**Product:** a 21-note thumb piano (kalimba) with its own display stand

**Who and why**
- Beginners and gift buyers, from about ten years old, who want a full melody range without electronics.
- It lives on a shelf, so it has to look good between uses.

**The instrument**
- C major, F3 to E6, at A4 = 440 Hz. Lowest note in the middle, the scale rising outward on alternate sides, as tutorials teach it.
- Loud enough for a living room. Players can colour a ringing note with their fingers.
- At most 150 × 170 × 65 mm overall, and 450 g.
- No note needs more than 6 N of thumb push. At least 10 mm of room under every playing tip.
- Survives careless plucks: 8 N on short and middle notes, 3 N on the lowest.
- No note shifts under 10 N pushed along it, yet the owner can retune each by a semitone either way with a simple hand tool.

**The stand**
- Packs flat, no piece over 135 × 135 mm. Goes together by hand, without tools or glue.
- Stays together when lifted by any piece. Leans the instrument back 15 to 25°.

**Look**
- Pale wood, dark stand with a bat's outline. Artwork added later has two animal paws reaching into the sound opening.

**Environment**
- Heated homes, 30 to 60% humidity, all seasons. Sweaty hands.

**Business**
- 20,000 a year.
- Factory cost at most €11, stand included.
- The maker builds small wooden instruments. There is no money for separate tooling for every note, and skilled bench time is kept for tuning.

## Design

**What 21 notes ask of the box**

The notes are steel tines, each ringing as a cantilever, so pitch goes as thickness over length squared. For flat wire 1.1 thick I estimate the free length as 882·√(1.1/f) − 3.9 mm; the 3.9 allows for the flexing root. That gives 66.1 mm for F3 and 21.6 mm for E6.

Tines 4 wide on 6 mm centres take 20 × 6 + 4 = 124 mm. A 7 mm pitch takes 144 mm, which fits the 150 limit but leaves only 3 mm a side and spreads the thumbs further. I take 6 mm and a box 132 × 152.

**Making it loud within 450 g**

| Option | Result |
|---|---|
| Solid slab, 132 × 152 × 32 | 642 cm³ of ash at 0.68 is 437 g before any steel, and it has no air to sound |
| Hollow frame of glued strips, with back and head block | Light, but many joints to clamp and level |
| One routed block with a soundboard on top | One glue line, and a solid head for the fixings |

The routed block wins on bench time, and so on cost. It is 28 thick, with 7 mm side walls, a 4 mm back and a chamber 118 × 101 × 24. The head stays solid for 44 mm. A 4 mm spruce board closes it, with a Ø23 sound hole cut so that the two paws stand in its edge. Two Ø8 holes in the back, 64 apart, let the fingers open and shut the air chamber to colour a note.

**Holding 21 tines that must still slide**

| Option | Result |
|---|---|
| A screw for each tine | A 7.4 mm screw head does not fit a 6 mm pitch, and there are 21 to drive |
| A round bar across all, screwed outside the row | Ø8 steel over 130 mm would sag 0.7 mm under a full 1000 N, so the middle tines would be held much more loosely than the outer ones |
| A folded strip with a window for each tine, screwed down between its ends | The tine is its own spring, and height sets the force |

I choose the windowed strip. Each tine lies on a Ø3 rod and on a backstop, with contacts about 43 mm apart. Between them the window's upper edge, 11.3 above the soundboard, bows it down 0.93 mm.

- Clamp: 48·E·I·δ/L³ = 48 × 206,000 × 0.415 × 0.93 / 43³ = 48 N.
- Stress: 48 × 43 / 4 / 0.754 = about 680 MPa. Wire at 45 HRC yields far above that.
- Grip: 48 N at the window and 48 N shared by the supports, at a friction just under 0.2, is about 18 N.

Thicker wire would cost dearly: stiffness goes with the cube, so 1.5 mm at the same bow pulls 2.5 times as hard on the wood.

The windows are 4.3 wide and keep each tine in its lane. The tail runs 11 mm past the backstop's contact, so it stays supported when the tine is tapped toward the player. F3 needs about 2 mm for a semitone.

**1000 N trying to lift the strip**

21 × 48 N is 1000 N at the web. The foot prises on its far edge: 1000 × 13.75 / 7 = 1,960 N, or 390 N for each of five screws. They enter the ash by 19.5 mm. I estimate pull-out at seven times the load; a sample must confirm it.

The strip is 1.5 mm steel, folded to a Z with a 13 mm foot and a 6 mm lip. Bending at the screw line is 1000 × 6.75 / 39 = 173 MPa, about half the yield of S355.

**Wood that moves under steel that doesn't**

Body and soundboard have their grain the same way, along the tines, and ash and spruce swell about equally. The steel strip lies across that grain. Built at mid-moisture, the wood moves about 0.55% either way: 0.17 mm at the screws 30 mm out, which have 0.25 mm of play, and 0.26 mm at those 48 mm out, which sit in slots with 0.75 mm. The backstop also lies across the grain, so only its middle 60 mm is glued. The bridge is glued along its whole length, because it carries the sound.

**A stand that locks without fasteners**

| Option | Result |
|---|---|
| Glued wooden easel | Does not pack flat |
| Hinged easel | Flat, but needs hinges and screws |
| Slotted sheet | Four flat pieces, no hardware |

Slotted sheet serves the cost limit best. Two legs lean inward by 12° and are halved into a front and a rear plate. Because they slant opposite ways, neither plate lifts straight off. Slots are 6.2 wide for 6 mm sheet; round nubs in the plates' slots close them to 5.9 and pinch the leg. The ledges slope down toward the backrests, so the instrument settles back at 18°. The backrests reach 110 mm up it, past its centre of weight at about 98.

**Pieces, materials and processes**

| Piece | Material | Process, and what it asks |
|---|---|---|
| Body | Ash | Routed and drilled, varnished; pocket corners R9 for the cutter |
| Soundboard | Spruce | Laser cut, top edge rounded on the router, varnished; through cuts only |
| Backstop, bridge | Beech | Moulded by the metre, crosscut, varnished; one constant section each |
| Rod | Stainless 304 | Stock wire, cut and tumbled |
| Pressure bar | S355 strip | Progressive die, tumbled, nickel plated; posts of 1.7 between windows, wider than the sheet is thick |
| 21 tines | Hardened spring wire | Cropped to length, tip bent, tumbled, plated, baked; the same ends and tip on all, so tools can be shared |
| Stand front, brace, legs | Walnut-faced MDF | Laser cut; slots set to each batch's thickness |

The screws are bought: five ST3.9 × 25 pan-head tapping screws.

**Getting a driver past the tines**

1. Glue the soundboard to the body, then backstop and bridge to the board in a jig. Lay the rod in its groove.
2. Thread sixteen tines through the loose bar, leaving out the five that lie over screws. Each gap is 8 mm wide, enough for a 7.4 mm head.
3. Set the bar on the box and drive the screws until the foot seats.
4. Push in the last five tines, tail first, up the backstop's crown on a thin steel shim; draw the shim out.
5. Tune with a light hammer.
6. Push both plates onto one leg, add the second leg, and set the instrument on the stand.

**Check against the brief**

| Target | Verdict |
|---|---|
| 21 notes, F3 to E6, in the taught order | Met in layout; pitch to be confirmed on a sample, then tuned |
| Loudness | To be tested |
| Colouring a note | Two finger holes provided; effect to be tested |
| 150 × 170 × 65 mm | Met: 132 × 152 × 57 over the tines |
| 450 g | Met by estimate: about 385 g |
| Push of 6 N at most | To be tested: 2 to 4.5 N estimated with a flexing root; a rigid root would take E6 past 8 N |
| 10 mm under tips | Met: 13.9 mm at E6, the lowest |
| Careless plucks | Met by calculation: A4 at 8 N gives 8 × 40.2 / 0.754 = 430 MPa at the rod, and adds about a quarter of that to the bow's 680 at the window, some 790 MPa in all against a yield of about 1,300 at 45 HRC |
| Holds 10 N | Not shown: about 18 N calculated at nominal heights, but about 9 N in the middle with tolerance and bridge sag at their worst; a stiffer bridge or a lower window edge has to be worked out, then tested at the loose end of tolerance |
| Semitone either way | Met: 3 mm of travel gives F3, the least responsive, about 1.45 |
| Flat pieces within 135 mm | Met: the largest is 119 × 122 |
| No tools or glue; holds when lifted | Slots and nubs provide it; grip to be tested |
| Lean of 15 to 25° | Met: 18° |
| Pale wood, dark stand, bat, paws | Met: spruce on ash, a walnut-faced front cut as a bat, and both paws in the sound hole |
| 30 to 60% humidity | To be tested over a damp and a dry cycle |
| Sweaty hands | Nickel, stainless steel and varnish provided; wear to be tested |
| €11 | Not costed; the routed body, shared tine tools, plain mouldings and stand without hardware serve it, but every piece must be priced at 20,000 a year before release |

**Trade-offs I accept, and what stays open**

- Heights alone set the clamp, with no adjuster. An error of 0.1 mm at the window changes it by 5 N, and the full spread may slightly pass 60 N.
- The foot seats on spruce, which will bed in a little at the foot's far edge. The window then rises about as much, so this must be counted with the bridge's sag below.
- The bridge's push bends the soundboard for good, and the spruce will creep. What the board sheds, the bridge must carry from wall to wall. Under all 500 N the beech alone would sag about 0.5 mm, and the middle tines would lose some 13 N of clamp. With 10 N gone to tolerance, 25 N is left, a grip of about 9 N: still to be solved.
- Bridge and backstop restrain the soundboard across its grain. The box must be glued at mid-moisture, or the board may crack beneath them. Even then the bridge, glued from end to end, blocks the dry season's 0.55%. That stress has to be worked out against spruce's strength across the grain; if it is too high, the bridge's glue line must be shortened.
- A season's bowing of the head may add roughly 150 N to a screw. That makes about 540 N, a fifth of the estimated pull-out.
- The screws can't be reached again until five tines are drawn.

design.py (build123d, millimetres) builds the pieces and their assembly, and ends with product, the parts list, where each made piece names the folder of its shop programs. Its other words: bodies: what moves as one, the first standing still; joins: how the copies of a body hold; order: each copy with the way it comes from, and how far; show: about six seconds of the product at work; limbs: a latch, tab or flap that bends as part of its piece; yearly: how many are made in a year; spec: the ratings, loads, sizes and flows of such a product; tolerances: datums, sizes and fits that matter, by piece.

FILE: design.py
"""21-tine box kalimba on a slot-together stand."""
from math import acos, atan2, cos, degrees, radians, sin, sqrt

from build123d import *


# Box. Its frame: x across, y from the lower edge to the head, z out of the soundboard's face.
WIDTH, LENGTH, CORNER_R, EDGE_R = 132, 152, 3, 1
BOARD_T, BODY_T = 4, 28
WALL, BACK_T, POCKET_R = 7, 4, 9
# The body is one piece of ash. Its grain runs along y like the soundboard's, and the two swell and shrink alike.
CHAMBER_END = 108  # from here to the head the body is solid, and takes the screws
FINGER_D, FINGER_HOLES = 8, [(-32, 76), (32, 76)]
HOLE_D, HOLE_AT = 23, (-12, 24.5)
PAWS = [(164, 2.4), (-6, 2.8)]  # each reaches into the sound hole: its angle and radius
PAW_REACH, CLAW_R, CLAW_IN, CLAW_SPREAD = 8.8, 0.9, 0.3, 42  # three claws stand on each paw's rim

# Clamp
STRIP_W = 12
BACKSTOP_Y, BAR_Y, BRIDGE_Y = 135, 115.5, 92  # the three lines on which a tine is held
BACKSTOP_H, BAR_H, BRIDGE_H = 9, 17, 12
CROWN_R, BRIDGE_R = 12, 3  # the backstop's flat crown is the ramp up which a tail slides
ROD_D, ROD_L, ROD_CHAMFER = 3, 131, 0.3
BAR_L, BAR_CORNER_R = 128, 3
FOOT, LIP = 13, 6  # from the middle of the bar's web
BAR_T, BAR_BEND_R = 1.5, 1.2
WINDOW_W, WINDOW_SILL, WINDOW_R = 4.3, 8, 0.2
# The tines lift the web with 1000 N, and the foot prises on its heel: each screw bears about 400 N, a seventh of
# what pulls it out of ash, and the heel presses the soundboard on the body with a mean of 2.2 MPa.
SCREW_Y, SCREW_XS = 121.5, (-48, -30, 0, 30, 48)
SCREW_D, SCREW_L, HEAD_D, HEAD_H = 3.9, 25, 7.4, 3.2  # pan-head tapping screw ST3.9, blue zinc
CLEAR_D, PILOT_D, PILOT_DEPTH = 4.4, 3, 21
SCREW_FLOAT = 1  # the bar lies across the grain: its outer two holes are slots, longer by this

# Tines
NOTES = "D6 B5 G5 E5 C5 A4 F4 D4 B3 G3 F3 A3 C4 E4 G4 B4 D5 F5 A5 C6 E6".split()
TINE_W, PITCH, TINE_EDGE_R = 4, 6, 0.4  # flat wire with round edges; the cropped ends are tumbled as round
TINE_T = 1.1  # hardened and tempered to 45 HRC as bought
TAIL = 54  # from the rod to the tail's end
TIP, TIP_R, TIP_ANGLE = 7, 6, 25  # the straight end beyond the knee, and the knee
# A tine is made straight but for its tip. The bar bows it by 0.9 with 48 N (680 MPa), which clamps it and the rod;
# it slides only under some 18 N, when it is tuned with the hammer.
BOW_R = 250
STEEL_K, ROD_GIVE = 882, 3.9  # the steel's ring, and the length that the flexing span behind the rod adds
STROKE = 3  # how far a thumb presses the longest tine, with 2 N; the shortest takes 4.5 N

# Stand. Its frame is the product's.
SHEET, SLOT = 6, 6.2  # walnut-faced MDF; the cut is set to the measured thickness of each batch
NUB_R, NUB_AT, NUB_PITCH, SQUEEZE = 1.5, 9, 5, 0.1  # two pairs of round nubs in each slot of a cross plate pinch the leg
LEAN, SEAT_Y, SEAT_Z = 18, 14, 25.5  # the box's lower front edge lies at the seat
SPLAY, LEG_X = 12, 46
PLATE_LOW, PLATE_END, PLATE_R = 4, 54.5, 1.5
SHOULDER, WING, WING_TIP = (51.5, 22), (42, 34.5), (26.5, 40.5)  # the bat's outline, from the outside in
HOLLOW, HOLLOW_END = (29, 35.5), (26.5, 29)
NECK, EAR, BROW, EAR_R = (6.5, 23), (4.5, 35), (2, 29), 12
POINT_R = 0.4  # blunts ears and wing tips
TOE, NOSE, NOSE_R = 9, 4.5, 3  # how far a leg stands out of a cross plate, below and above
LAP = 14  # height on the leg at which the slots' ends meet
BACKREST, BACKREST_W, BRACE_Y = 110, 10, 96  # the backrest reaches past the centre of the box's weight

TINE_XS = [(k - len(NOTES) // 2) * PITCH for k in range(len(NOTES))]
LOW = (Align.CENTER, Align.MIN)

# The bow touches the rod and the backstop's crown; the windows' upper edges hold it down.
rod, crown = Vector(BRIDGE_Y, BRIDGE_H), Vector(BACKSTOP_Y, BACKSTOP_H - CROWN_R)
to_rod, to_crown, span = BOW_R + ROD_D / 2, BOW_R + CROWN_R, (crown - rod).length
RISE = 90 - degrees(atan2(crown.Y - rod.Y, crown.X - rod.X) + acos((to_rod**2 + span**2 - to_crown**2) / (2 * to_rod * span)))
BOW_Y, BOW_Z = rod.X + to_rod * sin(radians(RISE)), rod.Y + to_rod * cos(radians(RISE))
WINDOW_TOP = BOW_Z - sqrt((BOW_R - TINE_T) ** 2 - (BOW_Y - BAR_Y + BAR_T / 2) ** 2)
BOW = degrees((TAIL - TINE_W / 2) / (BOW_R - TINE_T / 2))


def hertz(note):
    semitones = "C D EF G A B".index(note[0]) - 9 + 12 * (int(note[1]) - 4)
    return 440 * 2 ** (semitones / 12)


def free_length(note):
    """From the rod to the tip; it sets the pitch."""
    return round(STEEL_K * sqrt(TINE_T / hertz(note)) - ROD_GIVE, 1)


def knee(note):
    """From the rod to where the tip starts to bend down."""
    return free_length(note) - TIP - radians(TIP_ANGLE) * (TIP_R + TINE_T / 2)


def swing(note):
    """Degrees through which a pluck bends the tine."""
    return round(degrees(STROKE * free_length(note) / max(map(free_length, NOTES)) ** 2), 2)


def on_leg(back, up):
    """Where a point of the box's side view meets the upper edge of a splayed leg."""
    at = Vector(SEAT_Y, SEAT_Z) + Vector(back, up).rotate(Axis.Z, -LEAN)
    return at.X, (at.Y - SHEET * sin(radians(SPLAY))) / cos(radians(SPLAY))


def leg_place(side):
    return Location((side * LEG_X, 0, SHEET / 2 * sin(radians(SPLAY))), (0, -side * SPLAY, 0))


def make_body():
    with BuildPart() as body:
        with BuildSketch():
            RectangleRounded(WIDTH, LENGTH, CORNER_R, align=LOW)
        extrude(amount=-BODY_T)
        fillet(body.edges().group_by(Axis.Z)[0], EDGE_R)
        with BuildSketch(), Locations((0, WALL)):
            RectangleRounded(WIDTH - 2 * WALL, CHAMBER_END - WALL, POCKET_R, align=LOW)
        extrude(amount=BACK_T - BODY_T, mode=Mode.SUBTRACT)
        with Locations(FINGER_HOLES):
            Hole(FINGER_D / 2)
        with Locations([(x, SCREW_Y) for x in SCREW_XS]):
            Hole(PILOT_D / 2, PILOT_DEPTH)
    return body.part


def make_soundboard():
    with BuildPart() as board:
        with BuildSketch():
            RectangleRounded(WIDTH, LENGTH, CORNER_R, align=LOW)
            with Locations(HOLE_AT):
                Circle(HOLE_D / 2, mode=Mode.SUBTRACT)
                for angle, radius in PAWS:
                    with PolarLocations(PAW_REACH + radius, 1, angle):
                        Circle(radius)
                        with PolarLocations(radius - CLAW_IN, 3, 180 - CLAW_SPREAD, 2 * CLAW_SPREAD, endpoint=True):
                            Circle(CLAW_R)
            with Locations([(x, SCREW_Y) for x in SCREW_XS]):
                Circle(CLEAR_D / 2, mode=Mode.SUBTRACT)
        extrude(amount=BOARD_T)
        fillet(board.faces().sort_by(Axis.Z)[-1].outer_wire().edges(), EDGE_R)
    return board.part


def make_backstop():
    with BuildPart() as backstop:
        with BuildSketch(Plane.YZ):
            Rectangle(STRIP_W, BACKSTOP_H, align=LOW)
            with Locations((0, crown.Y)):
                Circle(CROWN_R, mode=Mode.INTERSECT)
        extrude(amount=WIDTH / 2, both=True)
    return backstop.part


def make_bridge():
    with BuildPart() as bridge:
        with BuildSketch(Plane.YZ) as section:
            Rectangle(STRIP_W, BRIDGE_H, align=LOW)
            fillet(section.vertices().group_by(Axis.Y)[-1], BRIDGE_R)
            with Locations((0, BRIDGE_H)):
                Circle(ROD_D / 2, mode=Mode.SUBTRACT)
        extrude(amount=WIDTH / 2, both=True)
    return bridge.part


def make_rod():
    with BuildPart() as wire:
        Cylinder(ROD_D / 2, ROD_L, rotation=(0, 90, 0))
        chamfer(wire.edges().filter_by(GeomType.CIRCLE), ROD_CHAMFER)
    return wire.part


def make_pressure_bar():
    low, high = BAR_T / 2, BAR_H - BAR_T / 2
    with BuildPart() as bar:
        with BuildSketch(Plane.YZ):
            with BuildLine():
                FilletPolyline((FOOT, low), (0, low), (0, high), (-LIP, high), radius=BAR_BEND_R + BAR_T / 2)
            trace(line_width=BAR_T)
        extrude(amount=BAR_L / 2, both=True)
        corners = bar.edges().filter_by(Axis.Z).group_by(Axis.Y)
        fillet(corners[0] + corners[-1], BAR_CORNER_R)
        with BuildSketch(Plane.XZ), Locations([(x, WINDOW_SILL) for x in TINE_XS]):
            RectangleRounded(WINDOW_W, WINDOW_TOP - WINDOW_SILL, WINDOW_R, align=LOW)
        extrude(amount=BAR_T, both=True, mode=Mode.SUBTRACT)
        with Locations([(x, SCREW_Y - BAR_Y) for x in SCREW_XS[1:-1]]):
            Hole(CLEAR_D / 2)
        with BuildSketch(), Locations([(x, SCREW_Y - BAR_Y) for x in (SCREW_XS[0], SCREW_XS[-1])]):
            SlotCenterToCenter(SCREW_FLOAT, CLEAR_D)
        extrude(amount=BAR_T, mode=Mode.SUBTRACT)
    return bar.part


def make_tine(note):
    """As it sits: the underside leaves the rod at the origin, and the tip points along x."""
    with BuildPart() as tine:
        with BuildSketch(Plane.XZ):
            with BuildLine():
                blade = Line((0, TINE_T / 2), (knee(note), TINE_T / 2))
                bow = JernArc(blade @ 0, (-1, 0), BOW_R - TINE_T / 2, -BOW)
                bend = JernArc(blade @ 1, (1, 0), TIP_R + TINE_T / 2, -TIP_ANGLE)
                tip = PolarLine(bend @ 1, TIP - TINE_W / 2, -TIP_ANGLE)
            trace(line_width=TINE_T)
        extrude(amount=TINE_W / 2, both=True)
        for end in (bow, tip):
            with BuildSketch(Plane.XZ * Plane(end @ 1, end % 1, (end % 1).rotate(Axis.Z, 90))):
                Circle(TINE_W / 2)
                split(bisect_by=Plane.YZ)
            extrude(amount=TINE_T / 2, both=True)
        fillet(tine.edges().filter_by(Axis.Y, reverse=True).filter_by(lambda edge: edge.length > TINE_W / 2), TINE_EDGE_R)
    return tine.part


def leg_slots():
    """The two slanted slots of a cross plate."""
    with BuildSketch() as slots:
        for side in (-1, 1):
            foot = leg_place(side).position
            with Locations(Location((foot.X, foot.Z), side * SPLAY)):
                Rectangle(SLOT, LAP, align=LOW)
                with Locations((0, NUB_AT)), GridLocations(SHEET - SQUEEZE + 2 * NUB_R, NUB_PITCH, 2, 2):
                    Circle(NUB_R, mode=Mode.SUBTRACT)
    return slots.sketch


def make_stand_front():
    with BuildPart() as front:
        with BuildSketch() as bat:
            with BuildLine():
                Polyline((0, BROW[1]), (0, PLATE_LOW), (PLATE_END, PLATE_LOW), SHOULDER)
                ThreePointArc(SHOULDER, WING, WING_TIP)
                hollow = ThreePointArc(WING_TIP, HOLLOW, HOLLOW_END)
                TangentArc(HOLLOW_END, NECK, tangent=hollow % 1)
                Line(NECK, EAR)
                RadiusArc(EAR, BROW, -EAR_R)
                Line(BROW, (0, BROW[1]))
            make_face()
            fillet(bat.vertices().sort_by(Axis.X)[-1], PLATE_R)
            fillet(bat.vertices().filter_by(lambda v: v.Y > WING[1] and v.X < WING_TIP[0] + POINT_R), POINT_R)
            mirror(about=Plane.YZ)
            add(leg_slots(), mode=Mode.SUBTRACT)
        extrude(amount=SHEET)
    return front.part


def make_stand_brace():
    with BuildPart() as brace:
        with BuildSketch() as plate:
            Polygon((-PLATE_END, PLATE_LOW), (PLATE_END, PLATE_LOW), (SHOULDER[0], SEAT_Z), (-SHOULDER[0], SEAT_Z), align=None)
            fillet(plate.vertices(), PLATE_R)
            add(leg_slots(), mode=Mode.SUBTRACT)
        extrude(amount=SHEET)
    return brace.part


def make_stand_leg():
    depth, rear = BOARD_T + BODY_T, BRACE_Y + SHEET
    seat, corner, top = on_leg(0, 0), on_leg(depth, 0), on_leg(depth, BACKREST)
    with BuildPart() as leg:
        with BuildSketch() as side:
            # Ledge, backrest and heel
            Polygon((-NOSE, seat[1]), (-TOE, 0), (rear + TOE, 0), (rear + NOSE, seat[1]), (BRACE_Y - NOSE, seat[1]),
                    (top[0] + BACKREST_W, top[1]), top, corner, seat, align=None)
            fillet(side.vertices().filter_by(lambda v: v.Y > 0 and not seat[0] <= v.X < top[0]), NOSE_R)
            fillet(side.vertices().group_by(Axis.Y)[0], PLATE_R)
            with Locations([(y + SHEET / 2, LAP) for y in (0, BRACE_Y)]):
                Rectangle(SLOT, SEAT_Z, align=LOW, mode=Mode.SUBTRACT)
        extrude(amount=SHEET)
    return leg.part


def make_screw():
    with BuildPart() as screw:
        Cylinder(SCREW_D / 2, SCREW_L, align=(Align.CENTER, Align.CENTER, Align.MAX))
        Cylinder(HEAD_D / 2, HEAD_H, align=(Align.CENTER, Align.CENTER, Align.MIN))
        fillet(screw.edges().sort_by(Axis.Z)[-1], HEAD_H * 0.6)
        chamfer(screw.edges().sort_by(Axis.Z)[0], SCREW_D * 0.4)
        with BuildSketch(Plane.XY.offset(HEAD_H)), PolarLocations(0, 2, 0, 180):
            Rectangle(HEAD_D / 2, 1)
        extrude(amount=-HEAD_H * 0.6, mode=Mode.SUBTRACT)
    return screw.part


BOX = Location((0, SEAT_Y, SEAT_Z), (90 - LEAN, 0, 0))


def tine_place(note):
    return BOX * Location((TINE_XS[NOTES.index(note)], BRIDGE_Y, BRIDGE_H), (-RISE, 0, -90)) * Pos(Z=ROD_D / 2)


if __name__ == "__main__":
    screw, leg = make_screw(), make_stand_leg()
    assembly = Compound(children=[
        BOX * Pos(Z=-BOARD_T) * make_body(),  # Body-1
        BOX * Pos(Z=-BOARD_T) * make_soundboard(),  # Soundboard-1
        BOX * Pos(Y=BACKSTOP_Y) * make_backstop(),  # Backstop-1
        BOX * Pos(Y=BRIDGE_Y) * make_bridge(),  # Bridge-1
        BOX * Pos(0, BRIDGE_Y, BRIDGE_H) * make_rod(),  # Rod-1
        BOX * Pos(Y=BAR_Y) * make_pressure_bar(),  # Pressure bar-1
        *[BOX * Pos(x, SCREW_Y, BAR_T) * screw for x in SCREW_XS],  # Screw
        tine_place("D6") * make_tine("D6"),  # Tine D6-1
        tine_place("B5") * make_tine("B5"),  # Tine B5-1
        tine_place("G5") * make_tine("G5"),  # Tine G5-1
        tine_place("E5") * make_tine("E5"),  # Tine E5-1
        tine_place("C5") * make_tine("C5"),  # Tine C5-1
        tine_place("A4") * make_tine("A4"),  # Tine A4-1
        tine_place("F4") * make_tine("F4"),  # Tine F4-1
        tine_place("D4") * make_tine("D4"),  # Tine D4-1
        tine_place("B3") * make_tine("B3"),  # Tine B3-1
        tine_place("G3") * make_tine("G3"),  # Tine G3-1
        tine_place("F3") * make_tine("F3"),  # Tine F3-1
        tine_place("A3") * make_tine("A3"),  # Tine A3-1
        tine_place("C4") * make_tine("C4"),  # Tine C4-1
        tine_place("E4") * make_tine("E4"),  # Tine E4-1
        tine_place("G4") * make_tine("G4"),  # Tine G4-1
        tine_place("B4") * make_tine("B4"),  # Tine B4-1
        tine_place("D5") * make_tine("D5"),  # Tine D5-1
        tine_place("F5") * make_tine("F5"),  # Tine F5-1
        tine_place("A5") * make_tine("A5"),  # Tine A5-1
        tine_place("C6") * make_tine("C6"),  # Tine C6-1
        tine_place("E6") * make_tine("E6"),  # Tine E6-1
        Location((0, SHEET, 0), (90, 0, 0)) * make_stand_front(),  # Stand front-1
        Location((0, BRACE_Y + SHEET, 0), (90, 0, 0)) * make_stand_brace(),  # Stand brace-1
        *[leg_place(side) * Plane.YZ.offset(-SHEET / 2).location * leg for side in (-1, 1)],  # Stand leg
    ])

TINES = [f"Tine {note}-1" for note in NOTES]
OVER_SCREWS = [tine for tine, x in zip(TINES, TINE_XS) if x in SCREW_XS]
SCREWS = [f"Screw-{k + 1}" for k in range(len(SCREW_XS))]
LEGS, PLATES = ["Stand leg-1", "Stand leg-2"], ["Stand front-1", "Stand brace-1"]
OUT, UP = BOX.z_axis.direction, BOX.y_axis.direction
THREADING = {"turn": {"at": (BOX * Pos(0, BOW_Y, BOW_Z)).position, "axis": [-1, 0, 0], "angle": BOW + 1}, "from": OUT, "travel": 20}

product = {
    "name": "21-tine kalimba on a stand",
    "yearly": 20000,
    "pieces": {
        "Body": {"folder": "body", "material": "ash", "finish": "ash"},
        "Soundboard": {"folder": "soundboard", "material": "spruce", "finish": "spruce"},
        "Backstop": {"folder": "backstop", "material": "beech", "finish": "beech"},
        "Bridge": {"folder": "bridge", "material": "beech", "finish": "beech"},
        "Rod": {"folder": "rod", "material": "stainless steel 304", "finish": "stainless steel"},
        "Pressure bar": {"folder": "pressure_bar", "material": "structural steel S355", "finish": "nickel"},  # cold-forming strip S355MC
        "Screw": {"bought": f"TAPPING {SCREW_D}x{SCREW_L}", "finish": "dark blue steel"},
        **{f"Tine {note}": {"folder": f"tine_{note.lower()}", "material": "spring steel", "finish": "nickel"} for note in NOTES},
        "Stand front": {"folder": "stand_front", "material": "MDF", "finish": "walnut"},
        "Stand brace": {"folder": "stand_brace", "material": "MDF", "finish": "walnut"},
        "Stand leg": {"folder": "stand_leg", "material": "MDF", "finish": "walnut"},
    },
    "bodies": {"box": ["Body-1"]},
    "joins": [
        ["Soundboard-1", "Body-1", "glue"],
        ["Backstop-1", "Soundboard-1", "glue"],  # across the grain, so over its middle 60 only; the tines hold its ends down
        ["Bridge-1", "Soundboard-1", "glue"],
        *[["Body-1", leg, "rests"] for leg in LEGS],
        *[[plate, leg, "press"] for plate in PLATES for leg in LEGS],  # halved into each other by hand, and held by the nubs
    ],
    "limbs": [{"name": note, "of": f"Tine {note}-1", "box": [[0.1, -TINE_W, -TIP], [free_length(note) + 1, TINE_W, TIP]],
               "at": tine_place(note).position, "axis": [1, 0, 0], "range": [-swing(note), swing(note)]} for note in NOTES],
    "order": [
        {"put": [LEGS[0]]},
        {"put": PLATES, "from": leg_place(-1).z_axis.direction, "travel": 30},
        {"put": [LEGS[1]], "from": -leg_place(1).z_axis.direction, "travel": 30},
        {"group": "kalimba", "steps": [
            {"put": ["Body-1"]},
            {"put": ["Soundboard-1"], "from": OUT, "travel": 20},
            {"put": ["Backstop-1", "Bridge-1"], "from": OUT, "travel": 20},
            {"put": ["Rod-1"], "from": OUT, "travel": 20},
            # Sixteen tines are threaded into the free bar and laid on rod and backstop; the screws draw them down.
            {"group": "keys", "steps": [{"put": ["Pressure bar-1"]}, {"put": [tine for tine in TINES if tine not in OVER_SCREWS], **THREADING}]},
            {"put": ["@keys"], "from": OUT, "travel": 30},
            {"put": SCREWS, "from": OUT, "travel": 50},
            # The five that cover the screws follow; their round tails ride up the crown on a steel shim, which is then drawn out.
            {"put": OVER_SCREWS, **THREADING},
        ]},
        {"put": ["@kalimba"], "from": UP, "travel": 100},
    ],
    "show": [{"move": {note: part * swing(note) for note in chord}, "seconds": seconds}
             for chord in (["F3"], ["G3", "B3"], ["A3", "C4", "E4"], ["D4", "F4", "A4"], ["C4", "E4", "G4"])
             for part, seconds in [(1, 0.5), (-0.9, 0.1), (0.7, 0.1), (-0.5, 0.1), (0.3, 0.1), (-0.2, 0.1), (0, 0.2)]],
    "tolerances": {  # the heights that set the tines' preload
        "Pressure bar": {"datums": [[PITCH, FOOT / 2, 0]], "features": [{"at": [0, 0, WINDOW_TOP], "place": 0.1}]},
        "Bridge": {"datums": [[0, 0, 0]], "features": [{"at": [0, 0, BRIDGE_H - ROD_D / 2], "position": 0.2}]},
        "Backstop": {"datums": [[0, 0, 0]], "features": [{"at": [0, 0, BACKSTOP_H], "position": 0.2}]},
    },
    "spec": {"size": [WIDTH, None, None], "grams": 450,
             "loads": [{"on": f"Tine {note}-1", "newtons": thumb, "way": -OUT, "at": (tine_place(note) * Pos(knee(note))).position}
                       for note, thumb in [("F3", 3), ("A4", 8), ("E6", 8)]]},
}
